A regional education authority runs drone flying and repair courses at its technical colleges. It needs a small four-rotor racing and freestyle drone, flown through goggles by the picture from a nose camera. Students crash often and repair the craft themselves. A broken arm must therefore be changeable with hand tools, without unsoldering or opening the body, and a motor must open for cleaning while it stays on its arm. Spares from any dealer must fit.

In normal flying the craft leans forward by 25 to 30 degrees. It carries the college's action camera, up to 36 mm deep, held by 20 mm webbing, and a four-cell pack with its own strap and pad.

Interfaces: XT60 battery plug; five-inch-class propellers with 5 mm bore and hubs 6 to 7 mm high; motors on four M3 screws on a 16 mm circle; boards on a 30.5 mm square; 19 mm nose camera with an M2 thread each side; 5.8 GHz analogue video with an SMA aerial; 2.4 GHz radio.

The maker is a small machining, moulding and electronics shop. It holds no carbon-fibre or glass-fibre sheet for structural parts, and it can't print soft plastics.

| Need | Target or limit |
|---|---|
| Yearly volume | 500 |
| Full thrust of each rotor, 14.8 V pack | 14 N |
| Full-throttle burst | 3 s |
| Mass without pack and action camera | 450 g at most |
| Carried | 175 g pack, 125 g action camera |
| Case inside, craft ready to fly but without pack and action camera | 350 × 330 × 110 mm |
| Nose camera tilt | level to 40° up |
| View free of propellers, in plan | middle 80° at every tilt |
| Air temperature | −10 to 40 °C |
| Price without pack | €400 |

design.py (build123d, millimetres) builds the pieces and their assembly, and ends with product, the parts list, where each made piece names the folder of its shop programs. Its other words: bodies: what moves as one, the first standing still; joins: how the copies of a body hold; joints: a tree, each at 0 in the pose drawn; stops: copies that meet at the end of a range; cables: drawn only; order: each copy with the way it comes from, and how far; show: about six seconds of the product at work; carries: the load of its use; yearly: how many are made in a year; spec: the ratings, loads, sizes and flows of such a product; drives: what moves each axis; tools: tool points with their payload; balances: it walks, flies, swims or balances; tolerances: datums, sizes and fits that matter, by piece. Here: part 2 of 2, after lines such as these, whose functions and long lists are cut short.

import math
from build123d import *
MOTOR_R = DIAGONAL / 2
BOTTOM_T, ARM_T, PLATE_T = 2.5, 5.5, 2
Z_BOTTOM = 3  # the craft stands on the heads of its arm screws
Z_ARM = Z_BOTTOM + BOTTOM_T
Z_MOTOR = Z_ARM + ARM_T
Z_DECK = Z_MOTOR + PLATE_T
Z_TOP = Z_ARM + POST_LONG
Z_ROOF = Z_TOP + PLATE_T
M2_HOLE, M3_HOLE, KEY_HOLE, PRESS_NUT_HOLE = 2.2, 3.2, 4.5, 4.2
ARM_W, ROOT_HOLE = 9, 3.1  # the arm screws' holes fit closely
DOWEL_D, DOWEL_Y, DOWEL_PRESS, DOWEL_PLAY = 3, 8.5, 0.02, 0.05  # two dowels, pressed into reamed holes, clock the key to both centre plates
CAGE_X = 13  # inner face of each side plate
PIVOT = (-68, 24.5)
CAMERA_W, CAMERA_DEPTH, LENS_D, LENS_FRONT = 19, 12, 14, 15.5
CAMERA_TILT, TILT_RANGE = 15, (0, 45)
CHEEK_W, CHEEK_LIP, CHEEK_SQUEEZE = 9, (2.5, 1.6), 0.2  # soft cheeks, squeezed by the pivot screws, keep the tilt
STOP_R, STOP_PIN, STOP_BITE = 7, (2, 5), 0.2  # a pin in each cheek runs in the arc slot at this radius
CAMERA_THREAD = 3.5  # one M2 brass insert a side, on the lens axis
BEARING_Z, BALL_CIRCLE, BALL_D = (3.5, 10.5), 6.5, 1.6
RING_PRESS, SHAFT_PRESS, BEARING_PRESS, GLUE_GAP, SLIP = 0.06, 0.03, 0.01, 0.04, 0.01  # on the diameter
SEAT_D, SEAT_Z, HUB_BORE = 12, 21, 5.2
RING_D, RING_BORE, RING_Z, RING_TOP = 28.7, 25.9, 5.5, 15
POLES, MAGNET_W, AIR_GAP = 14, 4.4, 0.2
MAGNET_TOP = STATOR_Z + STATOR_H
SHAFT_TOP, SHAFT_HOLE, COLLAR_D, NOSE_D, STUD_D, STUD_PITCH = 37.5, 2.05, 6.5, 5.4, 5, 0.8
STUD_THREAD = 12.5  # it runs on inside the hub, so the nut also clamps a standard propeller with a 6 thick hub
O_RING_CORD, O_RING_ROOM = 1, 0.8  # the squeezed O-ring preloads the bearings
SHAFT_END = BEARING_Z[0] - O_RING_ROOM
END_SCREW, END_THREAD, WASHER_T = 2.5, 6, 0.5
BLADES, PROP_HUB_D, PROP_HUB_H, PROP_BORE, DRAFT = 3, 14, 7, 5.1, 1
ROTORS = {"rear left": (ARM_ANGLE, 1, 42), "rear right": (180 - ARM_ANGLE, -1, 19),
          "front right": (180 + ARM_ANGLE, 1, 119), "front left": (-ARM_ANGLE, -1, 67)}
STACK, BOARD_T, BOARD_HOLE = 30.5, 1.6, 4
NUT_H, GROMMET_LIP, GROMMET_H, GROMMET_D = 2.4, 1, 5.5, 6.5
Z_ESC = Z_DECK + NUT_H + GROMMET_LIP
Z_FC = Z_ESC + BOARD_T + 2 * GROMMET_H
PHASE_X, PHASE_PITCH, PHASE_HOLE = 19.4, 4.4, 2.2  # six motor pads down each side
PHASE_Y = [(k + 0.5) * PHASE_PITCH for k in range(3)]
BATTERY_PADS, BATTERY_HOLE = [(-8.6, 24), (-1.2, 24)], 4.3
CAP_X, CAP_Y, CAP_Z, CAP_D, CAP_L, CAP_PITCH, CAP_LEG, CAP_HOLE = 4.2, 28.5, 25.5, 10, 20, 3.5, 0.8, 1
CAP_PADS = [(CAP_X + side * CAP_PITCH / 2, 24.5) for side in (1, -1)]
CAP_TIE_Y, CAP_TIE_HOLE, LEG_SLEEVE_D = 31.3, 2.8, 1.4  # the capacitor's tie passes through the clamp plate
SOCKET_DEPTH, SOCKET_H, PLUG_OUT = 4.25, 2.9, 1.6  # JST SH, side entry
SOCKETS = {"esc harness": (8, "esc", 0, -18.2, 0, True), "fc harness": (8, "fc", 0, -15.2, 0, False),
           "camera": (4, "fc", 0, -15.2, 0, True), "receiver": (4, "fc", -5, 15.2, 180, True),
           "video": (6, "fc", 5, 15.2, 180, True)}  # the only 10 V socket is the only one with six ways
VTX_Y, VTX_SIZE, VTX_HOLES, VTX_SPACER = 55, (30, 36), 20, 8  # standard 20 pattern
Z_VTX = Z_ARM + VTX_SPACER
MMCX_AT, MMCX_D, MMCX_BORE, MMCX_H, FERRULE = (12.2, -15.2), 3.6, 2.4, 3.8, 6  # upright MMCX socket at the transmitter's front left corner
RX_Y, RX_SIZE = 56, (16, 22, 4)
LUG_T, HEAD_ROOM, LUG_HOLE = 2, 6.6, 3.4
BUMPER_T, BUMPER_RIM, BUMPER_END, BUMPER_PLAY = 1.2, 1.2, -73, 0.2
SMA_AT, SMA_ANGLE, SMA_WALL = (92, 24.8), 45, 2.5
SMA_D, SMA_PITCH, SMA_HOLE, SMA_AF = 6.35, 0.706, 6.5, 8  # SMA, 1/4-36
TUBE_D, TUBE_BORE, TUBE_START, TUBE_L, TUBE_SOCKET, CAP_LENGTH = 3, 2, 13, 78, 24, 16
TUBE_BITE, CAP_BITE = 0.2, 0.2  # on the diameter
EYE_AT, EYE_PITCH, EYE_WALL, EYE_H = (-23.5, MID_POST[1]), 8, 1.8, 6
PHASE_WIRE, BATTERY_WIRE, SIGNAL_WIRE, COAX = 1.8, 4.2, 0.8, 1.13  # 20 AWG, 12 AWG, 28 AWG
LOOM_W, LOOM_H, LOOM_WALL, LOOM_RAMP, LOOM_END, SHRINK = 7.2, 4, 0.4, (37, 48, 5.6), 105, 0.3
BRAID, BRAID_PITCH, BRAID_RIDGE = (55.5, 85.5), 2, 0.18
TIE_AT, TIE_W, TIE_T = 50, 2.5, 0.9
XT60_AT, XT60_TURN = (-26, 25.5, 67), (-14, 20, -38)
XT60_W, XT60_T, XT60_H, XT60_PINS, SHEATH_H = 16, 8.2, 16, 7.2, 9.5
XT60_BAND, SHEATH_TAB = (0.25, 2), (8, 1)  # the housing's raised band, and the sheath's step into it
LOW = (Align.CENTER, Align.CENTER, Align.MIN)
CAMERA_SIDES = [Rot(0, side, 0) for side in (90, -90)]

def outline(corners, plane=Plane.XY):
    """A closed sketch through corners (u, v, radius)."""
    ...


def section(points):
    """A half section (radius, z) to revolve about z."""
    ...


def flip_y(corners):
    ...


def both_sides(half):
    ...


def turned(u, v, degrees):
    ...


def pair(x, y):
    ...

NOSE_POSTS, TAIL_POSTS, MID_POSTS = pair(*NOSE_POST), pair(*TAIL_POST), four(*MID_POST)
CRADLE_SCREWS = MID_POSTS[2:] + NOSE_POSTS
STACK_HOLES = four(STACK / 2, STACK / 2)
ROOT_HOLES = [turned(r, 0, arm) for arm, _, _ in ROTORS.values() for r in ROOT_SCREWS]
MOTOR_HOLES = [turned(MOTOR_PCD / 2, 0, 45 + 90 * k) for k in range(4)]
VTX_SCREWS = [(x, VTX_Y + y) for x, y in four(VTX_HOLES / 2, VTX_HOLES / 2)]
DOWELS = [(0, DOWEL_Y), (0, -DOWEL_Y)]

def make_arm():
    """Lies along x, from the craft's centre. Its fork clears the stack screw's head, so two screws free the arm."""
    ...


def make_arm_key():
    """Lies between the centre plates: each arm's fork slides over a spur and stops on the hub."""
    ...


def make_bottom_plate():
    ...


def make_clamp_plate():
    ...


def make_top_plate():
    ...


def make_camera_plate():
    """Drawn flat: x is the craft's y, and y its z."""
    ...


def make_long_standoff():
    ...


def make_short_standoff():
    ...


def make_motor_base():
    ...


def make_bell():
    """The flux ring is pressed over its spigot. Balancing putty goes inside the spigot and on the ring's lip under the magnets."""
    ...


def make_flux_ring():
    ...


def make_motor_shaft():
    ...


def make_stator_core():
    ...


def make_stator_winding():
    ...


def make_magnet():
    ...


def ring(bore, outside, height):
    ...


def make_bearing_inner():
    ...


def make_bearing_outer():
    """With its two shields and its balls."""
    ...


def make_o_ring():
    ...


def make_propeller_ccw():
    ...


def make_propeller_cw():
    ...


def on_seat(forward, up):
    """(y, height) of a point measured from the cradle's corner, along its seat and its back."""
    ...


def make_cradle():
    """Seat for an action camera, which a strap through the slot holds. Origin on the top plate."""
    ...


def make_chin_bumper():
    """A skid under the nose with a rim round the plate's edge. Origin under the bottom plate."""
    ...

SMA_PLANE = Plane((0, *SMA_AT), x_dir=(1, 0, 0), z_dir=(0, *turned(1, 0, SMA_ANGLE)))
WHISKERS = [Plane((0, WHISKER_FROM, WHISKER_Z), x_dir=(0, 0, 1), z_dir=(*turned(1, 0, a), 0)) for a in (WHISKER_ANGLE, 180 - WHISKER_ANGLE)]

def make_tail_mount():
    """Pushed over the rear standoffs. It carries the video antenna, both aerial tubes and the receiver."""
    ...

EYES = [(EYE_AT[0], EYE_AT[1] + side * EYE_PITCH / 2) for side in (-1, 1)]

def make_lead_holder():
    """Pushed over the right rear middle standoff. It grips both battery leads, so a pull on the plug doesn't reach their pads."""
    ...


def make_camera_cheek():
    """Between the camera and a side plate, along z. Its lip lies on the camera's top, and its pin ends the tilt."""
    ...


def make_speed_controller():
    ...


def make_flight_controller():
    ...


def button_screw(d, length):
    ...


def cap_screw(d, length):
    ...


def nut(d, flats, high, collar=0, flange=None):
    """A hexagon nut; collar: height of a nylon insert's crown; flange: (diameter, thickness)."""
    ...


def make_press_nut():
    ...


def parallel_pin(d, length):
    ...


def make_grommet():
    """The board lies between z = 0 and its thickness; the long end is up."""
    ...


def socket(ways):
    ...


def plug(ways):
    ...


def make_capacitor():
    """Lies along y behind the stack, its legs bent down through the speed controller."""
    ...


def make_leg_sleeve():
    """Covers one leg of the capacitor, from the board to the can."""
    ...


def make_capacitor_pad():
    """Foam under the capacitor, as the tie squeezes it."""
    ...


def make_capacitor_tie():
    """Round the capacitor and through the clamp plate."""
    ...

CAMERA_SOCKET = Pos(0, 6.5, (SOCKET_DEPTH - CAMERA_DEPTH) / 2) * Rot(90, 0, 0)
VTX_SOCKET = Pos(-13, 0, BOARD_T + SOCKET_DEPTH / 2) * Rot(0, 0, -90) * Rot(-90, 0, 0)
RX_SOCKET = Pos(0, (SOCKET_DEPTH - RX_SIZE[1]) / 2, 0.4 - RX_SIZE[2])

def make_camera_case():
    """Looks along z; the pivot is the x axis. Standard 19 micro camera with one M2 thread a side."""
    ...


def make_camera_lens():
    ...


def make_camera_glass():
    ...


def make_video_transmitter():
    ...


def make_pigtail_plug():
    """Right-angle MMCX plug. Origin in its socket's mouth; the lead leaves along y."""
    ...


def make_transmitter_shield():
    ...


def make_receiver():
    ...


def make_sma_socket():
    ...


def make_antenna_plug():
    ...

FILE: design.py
def make_antenna_stem():
    with BuildPart() as stem:
        revolve(section([(0, 13), (3.1, 13), (3, 28), (2.4, 30), (2.4, 33), (2.7, 33.5), (2.7, 35.5), (1.9, 36), (1.9, 55), (0, 55)]), Axis.Z)
    return stem.part


def make_antenna_head():
    with BuildPart() as head:
        revolve(outline([(0, 55, 0), (2.8, 55, 0.8), (3.3, 59.5, 0.8), (8.2, 59.5, 0.8), (8.2, 73, 1.2), (0, 73, 0)], Plane.XZ), Axis.Z)
        revolve(section([(7.95, 61), (8.4, 60.7), (8.4, 61.3)]), Axis.Z, mode=Mode.SUBTRACT)  # seam between base and cap
    return head.part


def make_tube_cap():
    with BuildPart() as cap:
        revolve(outline([(0, CAP_LENGTH, 0), (2.2, CAP_LENGTH, 2), (2.2, 0, 0.3), ((TUBE_D - CAP_BITE) / 2, 0, 0),
                         ((TUBE_D - CAP_BITE) / 2, CAP_LENGTH - 2, 0), (0, CAP_LENGTH - 2, 0)], Plane.XZ), Axis.Z)
    return cap.part


def xt60_shape(less=0):
    w, t = XT60_W / 2 - less, XT60_T / 2 - less
    side = [(w, t, 0.5), (2.6 - w, t, 0.5), (-w, t - 2.6, 0.5)]  # two cut corners key the plug
    return side + flip_y(side)


def sheath_tab():
    with BuildPart() as step:
        with Locations((1, 0, SHEATH_H)):
            Box(SHEATH_TAB[0], 2 * XT60_T, SHEATH_TAB[1], align=LOW)
        with Locations((1, 0, SHEATH_H)):
            Box(XT60_W, XT60_T - 2.4, SHEATH_TAB[1], align=LOW, mode=Mode.SUBTRACT)
    return step.part


def make_xt60_housing():
    with BuildPart() as housing:
        extrude(outline(xt60_shape(), Plane.XY.offset(SHEATH_H)), XT60_H)
        extrude(outline(xt60_shape(-XT60_BAND[0]), Plane.XY.offset(SHEATH_H)), XT60_BAND[1])
        add(sheath_tab(), mode=Mode.SUBTRACT)
        extrude(outline(xt60_shape(0.8), Plane.XY.offset(SHEATH_H + XT60_H)), -8, mode=Mode.SUBTRACT)
        with Locations((XT60_W / 2, 0, SHEATH_H + XT60_BAND[1] + 1)):  # flute down the flat end
            Box(0.6, 3, XT60_H - XT60_BAND[1] - 3, align=LOW, mode=Mode.SUBTRACT)
        with Locations(*pair(XT60_PINS / 2, 0)):
            Hole(1.75)
    return housing.part


def make_xt60_pin():
    with BuildPart() as pin:
        with Locations((0, 0, SHEATH_H)):
            Cylinder(1.77, XT60_H - 1, align=LOW)
        chamfer(pin.edges().group_by(Axis.Z)[-1], 0.4)
        with Locations((0, 0, SHEATH_H + XT60_H)):
            Hole(0.8, 5)
    return pin.part


def make_xt60_sheath():
    with BuildPart() as sheath:
        loft([outline(xt60_shape(0.6)), outline(xt60_shape(), Plane.XY.offset(2.5)), outline(xt60_shape(), Plane.XY.offset(SHEATH_H))], ruled=True)
        add(sheath_tab() & Box(XT60_W, XT60_T, 4 * SHEATH_H, mode=Mode.PRIVATE))
        with Locations(*[(1, side * XT60_T / 2, z) for side in (1, -1) for z in (3.5, 5.2, 6.9)]):  # grip grooves
            Box(10, 0.7, 0.7, mode=Mode.SUBTRACT)
        with Locations(*pair(XT60_PINS / 2, 0)):
            Hole(BATTERY_WIRE / 2 + 0.2)
    return sheath.part


def make_wire_sleeve():
    """Braid over one motor's three leads, with shrunk ends; it climbs over the clamp plate's ear. Origin as the arm's top."""
    start, foot, rise = LOOM_RAMP
    middle = LOOM_H / 2 + SHRINK
    braid = [(BRAID[0] + k * BRAID_PITCH / 2, 0, k % 2 * BRAID_RIDGE) for k in range(round(2 * (BRAID[1] - BRAID[0]) / BRAID_PITCH) + 1)]
    with BuildPart() as sleeve:
        for stations, mode in (([(start, rise, SHRINK), (foot, 0, SHRINK), (BRAID[0] - 0.5, 0, SHRINK), *braid, (BRAID[1] + 0.5, 0, SHRINK), (LOOM_END, 0, SHRINK)], Mode.ADD),
                               ([(start, rise, -LOOM_WALL), (foot, 0, -LOOM_WALL), (LOOM_END, 0, -LOOM_WALL)], Mode.SUBTRACT)):
            for x, lift, more in stations:
                with BuildSketch(Plane.YZ.offset(x)):
                    with Locations((0, middle + lift)):
                        RectangleRounded(LOOM_W + 2 * more, LOOM_H + 2 * more, 1.5 + more)
            loft(ruled=True, mode=mode)
    return sleeve.part


def make_cable_tie():
    """Drawn tight round the arm and the sleeve, its head at the side."""
    arm, top = ARM_W / 2 + 0.3, LOOM_H + 2 * SHRINK
    with BuildPart() as tie:
        for more, mode in ((TIE_T, Mode.ADD), (0, Mode.SUBTRACT)):
            loop = [(arm + more, -ARM_T - more, 0.2 + more), (arm + more, 0, 5), (LOOM_W / 2 + SHRINK + more, top + more, 1.5 + more)]
            extrude(outline(both_sides(loop), Plane.YZ), TIE_W / 2, both=True, mode=mode)
        with BuildSketch(Plane.XY.offset(-2.5)):
            with Locations((0, arm + 2.3)):
                RectangleRounded(4.7, 4, 1)
        extrude(amount=4.5)
    return tie.part


# ================================================================ places
UPSIDE_DOWN = Rot(180, 0, 0)
ARMS = [Pos(0, 0, Z_MOTOR) * Rot(0, 0, arm) for arm, _, _ in ROTORS.values()]
MOTORS = [arm * Pos(MOTOR_R, 0, 0) for arm in ARMS]
BELLS = [Pos(motor.position) * Rot(0, 0, blade) for motor, (_, _, blade) in zip(MOTORS, ROTORS.values())]
SENSES = [sense for _, sense, _ in ROTORS.values()]
CAMERA = Pos(0, *PIVOT) * Rot(90 - CAMERA_TILT, 0, 0)
XT60 = Pos(XT60_AT) * Rot(0, 0, XT60_TURN[2]) * Rot(XT60_TURN[0], XT60_TURN[1], 0)
SMA = SMA_PLANE.location
BOARD_Z = {"esc": Z_ESC, "fc": Z_FC}
SOCKET_AT = {name: Pos(x, y, BOARD_Z[board] + BOARD_T * on_top) * Rot(0, 0, turn) * Rot(0, 0 if on_top else 180, 0)
             for name, (_, board, x, y, turn, on_top) in SOCKETS.items()}
VTX, RECEIVER = Pos(0, VTX_Y, Z_VTX), Pos(0, RX_Y, Z_TOP)
MMCX = VTX * Pos(*MMCX_AT, BOARD_T + MMCX_H)
SOCKET_AT |= {"at camera": CAMERA * CAMERA_SOCKET, "at receiver": RECEIVER * RX_SOCKET, "at transmitter": VTX * VTX_SOCKET}
HARNESS, SIGNALS = ["esc harness", "fc harness"], ["camera", "receiver"]

if __name__ == "__main__":
    arm, camera_plate, long_post, short_post = make_arm(), make_camera_plate(), make_long_standoff(), make_short_standoff()
    base, bell, flux_ring, shaft = make_motor_base(), make_bell(), make_flux_ring(), make_motor_shaft()
    core, winding, magnet, inner, outer = make_stator_core(), make_stator_winding(), make_magnet(), make_bearing_inner(), make_bearing_outer()
    ccw, cw, prop_nut = make_propeller_ccw(), make_propeller_cw(), nut(STUD_D, 8, 5, 2.1, (11.8, 1))
    o_ring, washer, end_screw = make_o_ring(), ring(2.7, 6, WASHER_T), button_screw(END_SCREW, 5)
    m3x8, m3x9, m3x10, root_screw, stack_screw = button_screw(3, 8), button_screw(3, 9), button_screw(3, 10), cap_screw(3, 12), cap_screw(3, 28)
    press_nut, stack_nut, lock_nut, grommet = make_press_nut(), nut(3, 5.5, NUT_H), nut(3, 5.5, NUT_H, 1.6), make_grommet()
    vtx_screw, vtx_spacer, vtx_nut = cap_screw(2, 16), ring(M2_HOLE, 4, VTX_SPACER), nut(2, 4, 1.6, 0.6)
    cheek, camera_screw, sleeve, tie = make_camera_cheek(), cap_screw(2, 8), make_wire_sleeve(), make_cable_tie()
    tube, tube_cap, pin = ring(TUBE_BORE, TUBE_D, TUBE_L), make_tube_cap(), make_xt60_pin()
    dowel, stop_pin, leg_sleeve = parallel_pin(DOWEL_D, BOTTOM_T + ARM_T + PLATE_T), parallel_pin(*STOP_PIN), make_leg_sleeve()
    socket8, plug8, plug6, socket4, plug4 = socket(8), plug(8), plug(6), socket(4), plug(4)
    assembly = Compound(children=[
        Pos(0, 0, Z_BOTTOM) * make_bottom_plate(),  # Bottom plate-1
        *[at * (Pos(0, 0, -ARM_T) if sense > 0 else UPSIDE_DOWN) * arm for at, sense in zip(ARMS, SENSES)],  # Arm
        Pos(0, 0, Z_ARM) * make_arm_key(),  # Arm key-1
        *[Pos(x, y, Z_BOTTOM) * dowel for x, y in DOWELS],  # Dowel
        Pos(0, 0, Z_MOTOR) * make_clamp_plate(),  # Clamp plate-1
        *[Pos(x, y, Z_DECK) * press_nut for x, y in ROOT_HOLES],  # Press nut
        *[Pos(x, y, Z_BOTTOM) * UPSIDE_DOWN * root_screw for x, y in ROOT_HOLES],  # Arm screw
        *[Pos(x, y, Z_DECK) * short_post for x, y in MID_POSTS],  # Short standoff
        *[Pos(x, y, Z_ARM) * long_post for x, y in NOSE_POSTS + TAIL_POSTS],  # Long standoff
        *[Pos(x, y, Z_MOTOR) * UPSIDE_DOWN * m3x8 for x, y in MID_POSTS],  # Standoff screw
        *[Pos(x, y, Z_BOTTOM) * UPSIDE_DOWN * m3x8 for x, y in TAIL_POSTS],  # Standoff screw
        Pos(0, 0, Z_BOTTOM) * make_chin_bumper(),  # Chin bumper-1
        *[Pos(x, y, Z_BOTTOM - BUMPER_T) * UPSIDE_DOWN * m3x10 for x, y in NOSE_POSTS],  # Bumper screw
        *[Plane.YZ.offset(x).location * camera_plate for x in (CAGE_X, -CAGE_X - PLATE_T)],  # Camera plate
        Pos(0, 0, Z_TOP) * make_top_plate(),  # Top plate-1
        *[Pos(x, y, Z_ROOF) * m3x8 for x, y in MID_POSTS[:2] + TAIL_POSTS],  # Top screw
        Pos(0, 0, Z_ROOF) * make_cradle(),  # Cradle-1
        *[Pos(x, y, Z_ROOF + LUG_T) * m3x10 for x, y in CRADLE_SCREWS],  # Cradle screw
        make_tail_mount(),  # Tail mount-1
        Pos(0, 0, Z_TOP - EYE_H) * make_lead_holder(),  # Lead holder-1
        *[at * base for at in MOTORS],  # Motor base
        *[at * Pos(x, y, -ARM_T) * UPSIDE_DOWN * m3x9 for at in MOTORS for x, y in MOTOR_HOLES],  # Motor screw
        *[at * core for at in MOTORS],  # Stator core
        *[at * winding for at in MOTORS],  # Stator winding
        *[at * Pos(0, 0, z) * outer for at in MOTORS for z in BEARING_Z],  # Bearing outer ring
        *[at * Pos(0, 0, z) * inner for at in BELLS for z in BEARING_Z],  # Bearing inner ring
        *[at * shaft for at in BELLS],  # Motor shaft
        *[at * bell for at in BELLS],  # Bell
        *[at * flux_ring for at in BELLS],  # Flux ring
        *[at * Rot(0, 0, 360 / POLES * k) * magnet for at in BELLS for k in range(POLES)],  # Magnet
        *[at * Pos(0, 0, SHAFT_END + O_RING_ROOM / 2) * o_ring for at in BELLS],  # Preload ring
        *[at * Pos(0, 0, SHAFT_END - WASHER_T) * washer for at in BELLS],  # Shaft washer
        *[at * Pos(0, 0, SHAFT_END - WASHER_T) * UPSIDE_DOWN * end_screw for at in BELLS],  # Shaft screw
        *[at * Pos(0, 0, SEAT_Z) * ccw for at in BELLS[0::2]],  # Propeller CCW
        *[at * Pos(0, 0, SEAT_Z) * cw for at in BELLS[1::2]],  # Propeller CW
        *[at * Pos(0, 0, SEAT_Z + PROP_HUB_H) * prop_nut for at in BELLS],  # Propeller nut
        *[at * sleeve for at in ARMS],  # Wire sleeve
        *[at * Pos(TIE_AT, 0, 0) * Rot(0, 0, 0 if sense > 0 else 180) * tie for at, sense in zip(ARMS, SENSES)],  # Cable tie
        *[Pos(x, y, Z_MOTOR) * UPSIDE_DOWN * stack_screw for x, y in STACK_HOLES],  # Stack screw
        *[Pos(x, y, Z_DECK) * stack_nut for x, y in STACK_HOLES],  # Stack nut
        Pos(0, 0, Z_ESC) * make_speed_controller(),  # Speed controller-1
        Pos(0, 0, Z_FC) * make_flight_controller(),  # Flight controller-1
        *[Pos(x, y, Z_ESC) * grommet for x, y in STACK_HOLES],  # Grommet
        *[Pos(x, y, Z_FC + BOARD_T) * UPSIDE_DOWN * grommet for x, y in STACK_HOLES],  # Grommet
        *[Pos(x, y, Z_FC + BOARD_T + GROMMET_LIP) * lock_nut for x, y in STACK_HOLES],  # Stack lock nut
        make_capacitor(),  # Capacitor-1
        *[Pos(x, 0, 0) * leg_sleeve for x, _ in CAP_PADS],  # Leg sleeve
        Pos(CAP_X, CAP_TIE_Y, Z_DECK) * make_capacitor_pad(),  # Capacitor pad-1
        Pos(CAP_X, CAP_TIE_Y, 0) * make_capacitor_tie(),  # Capacitor tie-1
        *[SOCKET_AT[name] * socket8 for name in HARNESS],  # Harness socket
        *[SOCKET_AT[name] * plug8 for name in HARNESS],  # Harness plug
        *[SOCKET_AT[name] * socket4 for name in SIGNALS],  # Signal socket
        *[SOCKET_AT[name] * plug4 for name in [*SIGNALS, "at camera", "at receiver"]],  # Signal plug
        SOCKET_AT["video"] * socket(6),  # Video socket-1
        *[SOCKET_AT[name] * plug6 for name in ("video", "at transmitter")],  # Video plug
        XT60 * make_xt60_housing(),  # XT60 housing-1
        XT60 * make_xt60_sheath(),  # XT60 sheath-1
        *[XT60 * Pos(x, y) * pin for x, y in pair(XT60_PINS / 2, 0)],  # XT60 pin
        CAMERA * make_camera_case(),  # Camera case-1
        CAMERA * make_camera_lens(),  # Camera lens-1
        CAMERA * make_camera_glass(),  # Camera glass-1
        *[CAMERA * at * Pos(0, 0, CAMERA_W / 2 - CHEEK_SQUEEZE) * cheek for at in CAMERA_SIDES],  # Camera cheek
        *[CAMERA * at * Pos(0, STOP_R, CAMERA_W / 2) * stop_pin for at in CAMERA_SIDES],  # Stop pin
        *[CAMERA * at * Pos(0, 0, CAGE_X + PLATE_T) * camera_screw for at in CAMERA_SIDES],  # Camera screw
        VTX * make_video_transmitter(),  # Video transmitter-1
        VTX * make_transmitter_shield(),  # Transmitter shield-1
        MMCX * make_pigtail_plug(),  # Pigtail plug-1
        *[Pos(x, y, Z_BOTTOM) * UPSIDE_DOWN * vtx_screw for x, y in VTX_SCREWS],  # Transmitter screw
        *[Pos(x, y, Z_ARM) * vtx_spacer for x, y in VTX_SCREWS],  # Transmitter spacer
        *[Pos(x, y, Z_VTX + BOARD_T) * vtx_nut for x, y in VTX_SCREWS],  # Transmitter nut
        RECEIVER * make_receiver(),  # Receiver-1
        *[w.offset(TUBE_START).location * tube for w in WHISKERS],  # Antenna tube
        *[w.offset(TUBE_START + TUBE_L + 2 - CAP_LENGTH).location * tube_cap for w in WHISKERS],  # Tube cap
        SMA * make_sma_socket(),  # SMA socket-1
        SMA * nut(SMA_D, SMA_AF, 2.6, flange=(10.2, 0.6)),  # SMA nut-1
        SMA * make_antenna_plug(),  # Antenna plug-1
        SMA * make_antenna_stem(),  # Antenna stem-1
        SMA * make_antenna_head(),  # Antenna head-1
    ])


# ================================================================ product
def copies(name, first, last=None):
    return [f"{name}-{k}" for k in range(first, (last or first) + 1)]


def made(folder, material, finish, **more):
    return {"folder": folder, "material": material, "finish": finish, **more}


def bought(name, material, finish, grams, **more):
    return {"bought": name, "material": material, "finish": finish, "grams": grams, **more}


def thread(male, d, pitch, start, end):
    return {"male": male, "d": d, "pitch": pitch, "from": list(start), "to": list(end)}


def put(names, way, travel, **more):
    return {"put": [names] if isinstance(names, str) else names, "from": list(way), "travel": travel, **more}


def seen_from(place, point, way, body="frame"):
    """A point of a cable's way, given in the coordinates of a placed part."""
    at = (place * Pos(point)).position
    return [body, list(at), list((place * Pos(Vector(point) + Vector(way))).position - at)]


def on_frame(point, way):
    return ["frame", list(point), list(way)]


def from_plug(name, x=0, leaving=True, body="frame"):
    return seen_from(SOCKET_AT[name], (x, -SOCKET_DEPTH / 2 - PLUG_OUT, SOCKET_H / 2), (0, -1 if leaving else 1, 0), body)


UP, DOWN = (0, 0, 1), (0, 0, -1)
CARBON = "phenolic laminate"
SOFT = "TPU"  # 95 Shore A. Such parts are often printed; the shop can only mould this grade
SHAFT_STEEL = "stainless steel 420"
CARBON_LOOK, SOFT_LOOK, BLACK_SCREW = "#26272b plastic", "#34363a plastic", "blackened steel"
STATOR = "wound stator 2207 for a brushless motor, 12 slots, 2400 KV, 16.8 V 50 A"
NOSE_CAMERA = "FPV micro camera 19 x 19, 1/3 inch CMOS, 5 V 0.6 W"
TRANSMITTER = "video transmitter module 5.8 GHz, 25 to 600 mW, 10 V 3.5 W"
LOLLIPOP = "lollipop antenna 5.8 GHz, SMA plug"
BATTERY_PLUG = "XT60 battery plug with sheath, 60 A, 180 A peak"
SMA_THREAD = (SMA_D, SMA_PITCH)

pieces = {
    "Bottom plate": made("bottom_plate", CARBON, CARBON_LOOK),
    "Arm": made("arm", CARBON, CARBON_LOOK),
    "Arm key": made("arm_key", CARBON, CARBON_LOOK),
    "Clamp plate": made("clamp_plate", CARBON, CARBON_LOOK),
    "Top plate": made("top_plate", CARBON, CARBON_LOOK),
    "Camera plate": made("camera_plate", CARBON, CARBON_LOOK),
    "Long standoff": made("long_standoff", "aluminium 6061-T6", "black anodised"),
    "Short standoff": made("short_standoff", "aluminium 6061-T6", "black anodised"),
    "Camera cheek": made("camera_cheek", SOFT, SOFT_LOOK),
    "Cradle": made("cradle", SOFT, SOFT_LOOK),
    "Chin bumper": made("chin_bumper", SOFT, SOFT_LOOK),
    "Tail mount": made("tail_mount", SOFT, SOFT_LOOK),
    "Lead holder": made("lead_holder", SOFT, SOFT_LOOK),
    "Motor base": made("motor_base", "aluminium 7075-T6", "black anodised"),
    "Bell": made("bell", "aluminium 7075-T6", "dark grey anodised"),
    "Flux ring": made("flux_ring", "free-cutting steel 11SMnPb30", "nickel"),
    "Motor shaft": made("motor_shaft", SHAFT_STEEL, "steel", threads=[thread(True, STUD_D, STUD_PITCH, (0, 0, SHAFT_TOP), (0, 0, SHAFT_TOP - STUD_THREAD))]),
    "Propeller CCW": made("propeller_ccw", "PC", "#ff2d45 plastic"),
    "Propeller CW": made("propeller_cw", "PC", "#ff2d45 plastic"),
    "Speed controller": made("speed_controller", "FR4", "black plastic"),
    "Flight controller": made("flight_controller", "FR4", "black plastic"),
    "Stator core": bought(STATOR, "silicon steel", "dark grey paint", 7.2),
    "Stator winding": bought(STATOR, "copper", "copper", 4.8),
    "Magnet": bought("arc magnet N52SH, 7 x 4.4 x 1.7", "neodymium", "nickel", 0.4),
    "Bearing outer ring": {"bought": "BEARING 684"},
    "Bearing inner ring": {"bought": "BEARING 684"},
    "Preload ring": {"bought": "ORING 4x1"},
    "Shaft washer": {"bought": "ISO7089 M2.5"},
    "Shaft screw": {"bought": "ISO7380 M2.5x5"},
    "Propeller nut": bought("flanged nylon-insert lock nut M5, DIN 6926", "steel", "zinc steel", 1.8, threads=[thread(False, STUD_D, STUD_PITCH, (0, 0, 0), (0, 0, 7))]),
    "Press nut": {"bought": "CLINCH M3", "finish": BLACK_SCREW},
    "Dowel": {"bought": "ISO2338 3x10"},
    "Arm screw": {"bought": "ISO4762 M3x12", "finish": BLACK_SCREW},
    "Motor screw": bought("button head socket screw M3 x 9, a drone motor length that ISO 7380 lacks", "steel", BLACK_SCREW, 0.6,
                          threads=[thread(True, 3, 0.5, (0, 0, 0), (0, 0, -9))]),
    "Standoff screw": {"bought": "ISO7380 M3x8", "finish": BLACK_SCREW},
    "Bumper screw": {"bought": "ISO7380 M3x10", "finish": BLACK_SCREW},
    "Top screw": {"bought": "ISO7380 M3x8", "finish": "nickel"},
    "Cradle screw": {"bought": "ISO7380 M3x10", "finish": "nickel"},
    "Stack screw": bought("socket cap screw M3 x 28, threaded to the head", "steel", BLACK_SCREW, 1.8, threads=[thread(True, 3, 0.5, (0, 0, 0), (0, 0, -28))]),
    "Stack nut": {"bought": "ISO4032 M3", "finish": BLACK_SCREW},
    "Stack lock nut": {"bought": "ISO10511 M3", "finish": BLACK_SCREW},
    "Grommet": bought("anti-vibration board grommet M3, for a 4 mm hole", "silicone", "#f02020 plastic", 0.2),
    "Capacitor": bought("electrolytic capacitor 1000 uF 35 V, low ESR, 10 x 20", "aluminium", "black plastic", 3),
    "Leg sleeve": bought("silicone insulating sleeving 0.8 x 1.4", "silicone", "black plastic", 0.01),
    "Capacitor pad": bought("self-adhesive foam block 7 x 5 x 10", "foam", "black plastic", 0.05),
    "Capacitor tie": bought("cable tie 2.5 x 100, nylon, 80 N", "PA6", "black plastic", 0.2, flexible=True),
    "Harness socket": bought("JST SH socket, 8 ways, side entry", "PA6", "white plastic", 0.15),
    "Harness plug": bought("JST SH plug, 8 ways", "PA6", "white plastic", 0.1),
    "Signal socket": bought("JST SH socket, 4 ways, side entry", "PA6", "white plastic", 0.1),
    "Signal plug": bought("JST SH plug, 4 ways", "PA6", "white plastic", 0.05),
    "Video socket": bought("JST SH socket, 6 ways, side entry", "PA6", "white plastic", 0.12),
    "Video plug": bought("JST SH plug, 6 ways", "PA6", "white plastic", 0.08),
    "XT60 housing": bought(BATTERY_PLUG, "PA6", "#ffd21e plastic", 1.8),
    "XT60 sheath": bought(BATTERY_PLUG, "PA6", "#66686c plastic", 0.8),
    "XT60 pin": bought(BATTERY_PLUG, "brass", "gold", 1),
    "Wire sleeve": bought("braided sleeving 6 mm with heat-shrunk ends", "PET", "#38363a plastic", 0.6, flexible=True),
    "Cable tie": bought("cable tie 2.5 x 100, nylon, 80 N", "PA6", "black plastic", 0.2, flexible=True),
    "Camera case": bought(NOSE_CAMERA, "ABS", "black plastic", 3.4, threads=[
        thread(False, 2, 0.4, (s * CAMERA_W / 2, 0, 0), (s * (CAMERA_W / 2 - CAMERA_THREAD), 0, 0)) for s in (1, -1)]),
    "Camera lens": bought(NOSE_CAMERA, "aluminium", "black anodised", 2.2),
    "Camera glass": bought(NOSE_CAMERA, "glass", "#101418 plastic", 0.3),
    "Stop pin": {"bought": "ISO2338 2x5"},
    "Camera screw": {"bought": "ISO4762 M2x8", "finish": BLACK_SCREW},
    "Video transmitter": bought(TRANSMITTER, "FR4", "black plastic", 7.5),
    "Transmitter shield": bought(TRANSMITTER, "steel", "nickel", 2.2),
    "Transmitter screw": {"bought": "ISO4762 M2x16"},
    "Transmitter spacer": bought("round spacer M2 x 8, bore 2.2, outside 4, nylon", "PA6", "black plastic", 0.1),
    "Transmitter nut": {"bought": "ISO10511 M2"},
    "Receiver": bought("radio receiver module 2.4 GHz with two whisker aerials, 5 V 0.5 W", "FR4", "green plastic", 2.5),
    "Antenna tube": bought("antenna tube 3 x 2", "PA6", "black plastic", 0.4),
    "Tube cap": bought("antenna tube cap 3 mm", "TPE", "#f0301e plastic", 0.2),
    "Pigtail plug": bought("MMCX right-angle plug on an 80 mm coax pigtail", "brass", "gold", 0.5),
    "SMA socket": bought("SMA bulkhead socket on a coax pigtail", "brass", "gold", 3, threads=[thread(True, *SMA_THREAD, (0, 0, -SMA_WALL), (0, 0, 8.5))]),
    "SMA nut": bought("SMA flanged panel nut 1/4-36", "brass", "gold", 0.6, threads=[thread(False, *SMA_THREAD, (0, 0, 0), (0, 0, 2.6))]),
    "Antenna plug": bought(LOLLIPOP, "brass", "gold", 2.6, threads=[thread(False, *SMA_THREAD, (0, 0, 4), (0, 0, 8.5))]),
    "Antenna stem": bought(LOLLIPOP, "PVC", "black plastic", 2.2),
    "Antenna head": bought(LOLLIPOP, "PC", "#f01432 plastic", 2.8),
}

# ---------------------------------------------------------------- the four drives
bodies, joins, joints, drives, motor_steps = {"frame": ["Bottom plate-1"]}, [], [], [], []
PROPELLERS = ["Propeller CCW-1", "Propeller CW-1", "Propeller CCW-2", "Propeller CW-2"]
for n, (name, motor, sense) in enumerate(zip(ROTORS, MOTORS, SENSES), 1):
    magnets, screws = copies("Magnet", POLES * (n - 1) + 1, POLES * n), copies("Motor screw", 4 * n - 3, 4 * n)
    inners, outers = copies("Bearing inner ring", 2 * n - 1, 2 * n), copies("Bearing outer ring", 2 * n - 1, 2 * n)
    turning = ("Motor shaft", "Bell", "Flux ring", "Preload ring", "Shaft washer", "Shaft screw", "Propeller nut")
    bodies[f"{name} rotor"] = [f"{piece}-{n}" for piece in turning] + magnets + inners + [PROPELLERS[n - 1]]
    joins += [[f"Motor shaft-{n}", f"Bell-{n}", "press"], [f"Flux ring-{n}", f"Bell-{n}", "press"], [f"Stator core-{n}", f"Motor base-{n}", "glue"],
              *[[m, f"Flux ring-{n}", "glue"] for m in magnets],
              *[[o, f"Motor base-{n}", "press"] for o in outers],  # a light press with retaining compound
              [f"Shaft screw-{n}", f"Motor shaft-{n}", "glue"], *[[s, f"Motor base-{n}", "glue"] for s in screws],  # threadlocker
              [f"Cable tie-{n}", f"Arm-{n}", "tie"], [f"Cable tie-{n}", f"Wire sleeve-{n}", "tie"]]
    joints.append({"name": name, "type": "hinge", "on": "frame", "moves": f"{name} rotor", "at": list(motor.position), "axis": [0, 0, sense]})
    # 4.0 mN m/A, direct drive. The propeller takes 35 A for 13.5 N at 27,700 rpm, and 42 A for 16 N at 30,000 rpm; 50 A speeds it up.
    # The torque acts between winding and magnets
    drives.append({"joint": name, "by": [f"Stator core-{n}", f"Flux ring-{n}"], "rated": 0.14, "peak": 0.2, "speed": 30000 * 6, "brake": False})
    # Each magnet is pushed home in its pocket of the comb. The cured rotor is balanced in two planes with putty, to G6.3; the shop has no balancer
    motor_steps += [
        {"group": f"bell {n}", "steps": [{"put": [f"Bell-{n}"]}, put(f"Motor shaft-{n}", DOWN, 30), put(f"Flux ring-{n}", DOWN, 15), put(magnets, DOWN, 15)]},
        {"group": f"motor {n}", "steps": [
            {"put": [f"Motor base-{n}"]}, put([outers[0], inners[0]], DOWN, 12), put([outers[1], inners[1]], UP, 10),
            put([f"Stator core-{n}", f"Stator winding-{n}"], UP, 18), put(f"@bell {n}", UP, 22),
            put(f"Preload ring-{n}", DOWN, 8), put(f"Shaft washer-{n}", DOWN, 8), put(f"Shaft screw-{n}", DOWN, 12)]},
        put(f"@motor {n}", UP, 20), put(screws, DOWN, 12)]

bodies["camera"] = ["Camera case-1", "Camera lens-1", "Camera glass-1", "Signal plug-3",
                    *copies("Camera cheek", 1, 2), *copies("Stop pin", 1, 2), *copies("Camera screw", 1, 2)]
joints.append({"name": "camera tilt", "type": "hinge", "on": "frame", "moves": "camera", "at": [0, *PIVOT], "axis": [-1, 0, 0],
               "range": [a - CAMERA_TILT for a in TILT_RANGE], "holds_by": ["Camera cheek-1", "Camera plate-1"]})
joins += [*[[n, "Clamp plate-1", "press"] for n in copies("Press nut", 1, 8)],
          *[[s, n, "glue"] for s, n in zip(copies("Arm screw", 1, 8), copies("Press nut", 1, 8))],  # threadlocker
          *[[s, "Camera case-1", "glue"] for s in copies("Camera screw", 1, 2)],  # threadlocker
          *[[d, "Arm key-1", "press"] for d in copies("Dowel", 1, 2)], *[["Tail mount-1", p, "press"] for p in copies("Long standoff", 3, 4)],
          ["Lead holder-1", "Short standoff-2", "press"], ["Capacitor-1", "Speed controller-1", "solder"],
          ["Capacitor pad-1", "Clamp plate-1", "glue"], ["Capacitor tie-1", "Capacitor-1", "tie"], ["Capacitor tie-1", "Clamp plate-1", "tie"],
          ["Harness socket-1", "Speed controller-1", "solder"], ["Harness socket-2", "Flight controller-1", "solder"],
          *[[s, "Flight controller-1", "solder"] for s in [*copies("Signal socket", 1, 2), "Video socket-1"]],
          *[[f"{kind} plug-{k}", f"{kind} socket-{k}", "press"] for kind, count in (("Harness", 2), ("Signal", 2), ("Video", 1)) for k in range(1, count + 1)],
          *[[f"Stop pin-{k}", f"Camera cheek-{k}", "press"] for k in (1, 2)],
          ["Signal plug-3", "Camera case-1", "press"], ["Signal plug-4", "Receiver-1", "press"],
          ["Video plug-2", "Video transmitter-1", "press"], ["Pigtail plug-1", "Video transmitter-1", "press"],
          *[[p, "XT60 housing-1", "press"] for p in copies("XT60 pin", 1, 2)],
          *[[c, "Tail mount-1", "press"] for c in ["Receiver-1", *copies("Antenna tube", 1, 2)]],
          *[[f"Tube cap-{k}", f"Antenna tube-{k}", "press"] for k in (1, 2)]]


# ---------------------------------------------------------------- cables
def phase_lead(arm, k):
    """From its pad inward, round the grommet, out between grommet and standoff, and through the sleeve to the stator."""
    sx, sy, _ = (math.copysign(1, v) for v in (arm * Pos(1, 0, 0)).position)
    at = lambda x, y, z, way: on_frame((sx * x, sy * y, z), (sx * way[0], sy * way[1], way[2]))
    post, loop, z = STACK / 2, 7 - 0.7 * k, Z_ESC + BOARD_T + 6.2 - 1.8 * k
    across, level, (start, foot, rise) = sx * sy * (1 - k) * PHASE_WIRE, LOOM_H / 2 + SHRINK, LOOM_RAMP
    entry = [(-1, 0.4, 0.6), (-1, -0.05, 0.35), (-1, -0.65, 0.1)][k]
    round_post = lambda a: at(*(post + v for v in turned(loop, 0, a)), z, (*turned(0, -1, a), 0))
    return {"d": PHASE_WIRE, "finish": "black rubber", "through": [
        at(PHASE_X, PHASE_Y[k], Z_ESC + BOARD_T + 0.9, entry),
        *map(round_post, (225, 180, 135, 90)),
        seen_from(arm, (start, across, level + rise), (foot - start, 0, -rise)), seen_from(arm, (foot + 4, across, level), (1, 0, 0)),
        seen_from(arm, (LOOM_END, across, level), (1, 0, 0)), seen_from(arm, (MOTOR_R - 10.5, across, level), (1, 0, 0))]}


def battery_lead(k, finish, leaving, bend, rising):
    """From its pad, past the standoff, and up through its eye in the holder to the plug."""
    pad, eye = (*BATTERY_PADS[k], Z_ESC + BOARD_T + 0.8), (*EYES[k], Z_TOP - EYE_H / 2)
    return {"d": BATTERY_WIRE, "finish": finish, "through": [
        on_frame(pad, leaving), on_frame(*bend), on_frame(eye, rising),
        *[seen_from(XT60, ((0.5 - k) * XT60_PINS, 0, z), UP) for z in (0, SHEATH_H)]]}

def whisker(plane, side):
    rear = RX_Y + RX_SIZE[1] / 2
    return {"d": COAX, "finish": "grey plastic", "through": [
        on_frame((side * 2, rear, Z_TOP - 2), (0, 1, 0)), on_frame((side * 2.8, rear + 9, 30), DOWN), on_frame((side * 2.8, rear + 8, 17), DOWN),
        seen_from(plane.location, (0, 0, 5), UP), seen_from(plane.location, (0, 0, TUBE_START + TUBE_L - 2), UP)]}


def pigtail(centre=(3, 60), r=5.5):
    """From the MMCX plug through a slack turn over the transmitter, and into the tail to the SMA socket."""
    turn = [on_frame((*(c + d for c, d in zip(centre, turned(r, 0, a))), 21.5 + a / 180), (*turned(0, 1, a), 0.07)) for a in range(0, 361, 90)]
    return {"d": COAX, "finish": "grey plastic", "through": [
        seen_from(MMCX, (0, FERRULE, MMCX_D / 2), (0, 1, 0)), *turn, on_frame((0, 75, 19.5), (-0.1, 1, -0.8)), seen_from(SMA, (0, 0, -10), UP)]}


def loom(colours, way):
    """The wires of one plug, side by side at its 1 mm pitch; way gives a wire's points from its place across the plug."""
    return [{"d": SIGNAL_WIRE, "finish": WIRE_COLOURS[c], "through": way(k - (len(colours) - 1) / 2)} for k, c in enumerate(colours) if c]


WIRE_COLOURS = {"red": "#e8202c plastic", "black": "black rubber", "yellow": "#f0c020 plastic", "white": "white plastic"}
FOUR_WIRES = ["red", "black", "yellow", "white"]

# Rails and leads:
#   pack    4S LiPo, 14.8 V (the boards bear 25.2 V), the owner's and not drawn: XT60 (60 A steady, 180 A peak), two 12 AWG leads,
#           speed controller. Hover takes about 10 A and half throttle 33 A
#   limit   each motor's microcontroller reads the pack's shunt. One motor may take 50 A, but all four are held to 160 A, and after
#           4 s to a mean of 60 A; such a burst warms the leads by 47 K. No fuse, as is usual
#   motors  one bridge of six 40 V 100 A MOSFETs each, three 20 AWG silicone leads each; position from back-EMF, no brake or encoder
#   gates   10 V and 3.3 V, 0.1 A regulators on the speed controller: its gate drivers and microcontrollers
#   harness pack voltage 1 A, ground, four DShot signals, current sense and a spare way: speed controller to flight controller
#   10 V    2 A step-down on the flight controller: video transmitter, 0.35 A, with video and control in one lead with six-way plugs
#   5 V     2 A step-down on the flight controller: camera 0.12 A and receiver 0.1 A, a four-way lead each
#   3.3 V   0.6 A regulator on the flight controller: microcontroller, inertial sensor, display chip
#   stop    the radio's arm switch, or loss of its link, turns the bridges off; pulling the XT60 isolates the craft
cables = [
    *[phase_lead(at, k) for at in ARMS for k in range(3)],
    battery_lead(0, WIRE_COLOURS["red"], (-1, 0, 0.2), ((-19.5, 26, 25.3), (-1, 0.3, 1.4)), (0.05, -0.1, 1)),
    battery_lead(1, WIRE_COLOURS["black"], (-0.4, 1, 0.45), ((-15.8, 34.5, 25.7), (-1, 0.05, 0.58)), (-0.1, -0.08, 1)),
    *loom(["red", "black", *["white"] * 4, "yellow", None], lambda x: [
        from_plug("esc harness", x), on_frame((x, -26, 23.5), UP), from_plug("fc harness", -x, leaving=False)]),
    *loom(FOUR_WIRES, lambda x: [from_plug("camera", x), on_frame((x, -42, 22), (0, -1, -0.1)), from_plug("at camera", x, False, "camera")]),
    *loom([None, *FOUR_WIRES, None], lambda x: [from_plug("video", x), on_frame((9 - x, 40, 32.3), (0.1, 1, 0)),
                                                on_frame((2 - 0.3 * x, 56 - x, 29), (-1, 0.1, -0.1)), from_plug("at transmitter", x, False)]),
    *loom(FOUR_WIRES, lambda x: [from_plug("receiver", x), on_frame((-3 - x, 30, 33), (0.1, 1, 0.3)), from_plug("at receiver", -x, False)]),
    pigtail(),
    whisker(WHISKERS[0], 1), whisker(WHISKERS[1], -1),
]

LEFT, RIGHT, FRONT, REAR, SMA_WAY = (1, 0, 0), (-1, 0, 0), (0, -1, 0), (0, 1, 0), SMA_PLANE.z_dir
order = [
    {"put": ["Bottom plate-1"]},
    {"group": "key", "steps": [{"put": ["Arm key-1"]}, put(copies("Dowel", 1, 2), UP, 10)]}, put("@key", UP, 10),
    {"group": "deck", "steps": [{"put": ["Clamp plate-1"]}, put(copies("Press nut", 1, 8), UP, 8),
                                put(copies("Short standoff", 1, 4), UP, 8), put(copies("Standoff screw", 1, 4), DOWN, 12),
                                put(copies("Stack screw", 1, 4), DOWN, 32), put(copies("Stack nut", 1, 4), UP, 30)]},
    put("@deck", UP, 20),
    # Each arm slides in between the plates, onto its spur, and is screwed before the next one comes
    *[step for n, (angle, _, _) in enumerate(ROTORS.values(), 1)
      for step in (put(f"Arm-{n}", (*turned(1, 0, angle), 0), 40), put(copies("Arm screw", 2 * n - 1, 2 * n), DOWN, 16))],
    put(copies("Long standoff", 1, 4), UP, 10), put(copies("Standoff screw", 5, 6), DOWN, 12),
    put("Chin bumper-1", DOWN, 8), put(copies("Bumper screw", 1, 2), DOWN, 14),
    *motor_steps,
    put(copies("Wire sleeve", 1, 4), UP, 15),  # slid over the motor leads first
    {"put": copies("Cable tie", 1, 4), "in_place": "tied"},
    put(copies("Transmitter screw", 1, 4), DOWN, 20), put(copies("Transmitter spacer", 1, 4), UP, 20),
    put(["Video transmitter-1", "Transmitter shield-1"], UP, 35), put(copies("Transmitter nut", 1, 4), UP, 10),
    {"group": "capacitor", "steps": [{"put": ["Capacitor-1"]}, {"put": copies("Leg sleeve", 1, 2), "in_place": "threaded"}]},
    {"group": "speed controller", "steps": [{"put": ["Speed controller-1"]}, put("Harness socket-1", UP, 6), put("@capacitor", UP, 10),
                                            put(copies("Grommet", 1, 4), UP, 8), put("Harness plug-1", FRONT, 6)]},
    put("Capacitor pad-1", UP, 10), put("@speed controller", UP, 35), {"put": ["Capacitor tie-1"], "in_place": "tied"},
    {"group": "flight controller", "steps": [{"put": ["Flight controller-1"]}, put("Harness socket-2", DOWN, 6),
                                             put([*copies("Signal socket", 1, 2), "Video socket-1"], UP, 6), put(copies("Grommet", 5, 8), DOWN, 8)]},
    put("@flight controller", UP, 25), put(copies("Stack lock nut", 1, 4), UP, 12),
    put(["Harness plug-2", "Signal plug-1"], FRONT, 6), put(["Signal plug-2", "Video plug-1"], REAR, 5), put("Video plug-2", UP, 6),
    put("Lead holder-1", UP, 12),
    put(["XT60 housing-1", "XT60 sheath-1", *copies("XT60 pin", 1, 2)], UP, 20),  # its leads go through the eyes and are soldered before the flight controller is on
    {"group": "tail", "steps": [{"put": ["Tail mount-1"]}, put("SMA socket-1", -SMA_WAY, 35), put("SMA nut-1", SMA_WAY, 12), put("Receiver-1", UP, 8)]},
    put("@tail", UP, 40), put("Pigtail plug-1", UP, 6), put("Signal plug-4", FRONT, 6),
    {"group": "camera cage", "steps": [{"put": ["Camera case-1", "Camera lens-1", "Camera glass-1"]}, put("Signal plug-3", (0, *turned(1, 0, -CAMERA_TILT)), 6),
                                       *[put(f"{piece}-{k}", way, 12) for k, way in ((1, LEFT), (2, RIGHT))
                                         for piece in ("Camera cheek", "Stop pin", "Camera plate", "Camera screw")]]},
    put("@camera cage", UP, 42),
    put("Top plate-1", UP, 12), put(copies("Top screw", 1, 4), UP, 12), put("Cradle-1", UP, 12), put(copies("Cradle screw", 1, 4), UP, 50),
    *[put(f"{piece}-{k}", w.z_dir, 20) for k, w in enumerate(WHISKERS, 1) for piece in ("Antenna tube", "Tube cap")],
    put(["Antenna plug-1", "Antenna stem-1", "Antenna head-1"], SMA_WAY, 12),
    put(PROPELLERS, UP, 22), put(copies("Propeller nut", 1, 4), UP, 12),
]


def throttle(*turns):
    return {name: 360 * t for name, t in zip(ROTORS, turns)}


product = {
    "name": "Five-inch FPV quadcopter",
    "yearly": 500,
    "pieces": pieces, "bodies": bodies, "joins": joins, "joints": joints, "drives": drives, "cables": cables, "order": order,
    "stops": [{"joint": "camera tilt", "at": a - CAMERA_TILT, "between": ["Stop pin-1", "Camera plate-1"]} for a in TILT_RANGE],
    # The flux ring stays tight on the bell's spigot in the cold and at full speed
    "tolerances": {"Bell": {"features": [{"at": [(RING_BORE + RING_PRESS) / 2, 0, (MAGNET_TOP + RING_TOP) / 2], "size": "h7"}]},
                   "Flux ring": {"features": [{"at": [RING_BORE / 2, 0, (MAGNET_TOP + RING_TOP) / 2], "size": "H7"}]}},
    "balances": True,
    "tools": [{"on": "Cradle-1", "at": [0, on_seat(16, 0)[0], Z_ROOF + on_seat(16, 0)[1]], "payload_kg": 0.125}],  # an action camera
    "carries": [{"on": ["Top plate-1"], "newtons": 14}, {"on": ["Cradle-1"], "newtons": 10}],  # the pack and the action camera, at the 8 g of full thrust
    "show": [{"move": {"camera tilt": 25}, "seconds": 0.8}, {"move": throttle(1, 1, 1, 1), "seconds": 1},
             {"move": throttle(5, 5, 5, 5), "seconds": 1.4, "steady": True}, {"move": throttle(10, 10, 8, 8), "seconds": 1.2, "steady": True},
             {"move": throttle(15, 13, 13, 11), "seconds": 1.2, "steady": True}, {"move": {"camera tilt": 0, **throttle(16, 14, 14, 12)}, "seconds": 0.9}],
    "spec": {"grams": 391.6, "volts": 14.8,
             "loads": [{"on": f"Motor base-{n}", "newtons": 14, "way": list(UP)} for n in range(1, 5)]},  # full thrust
}
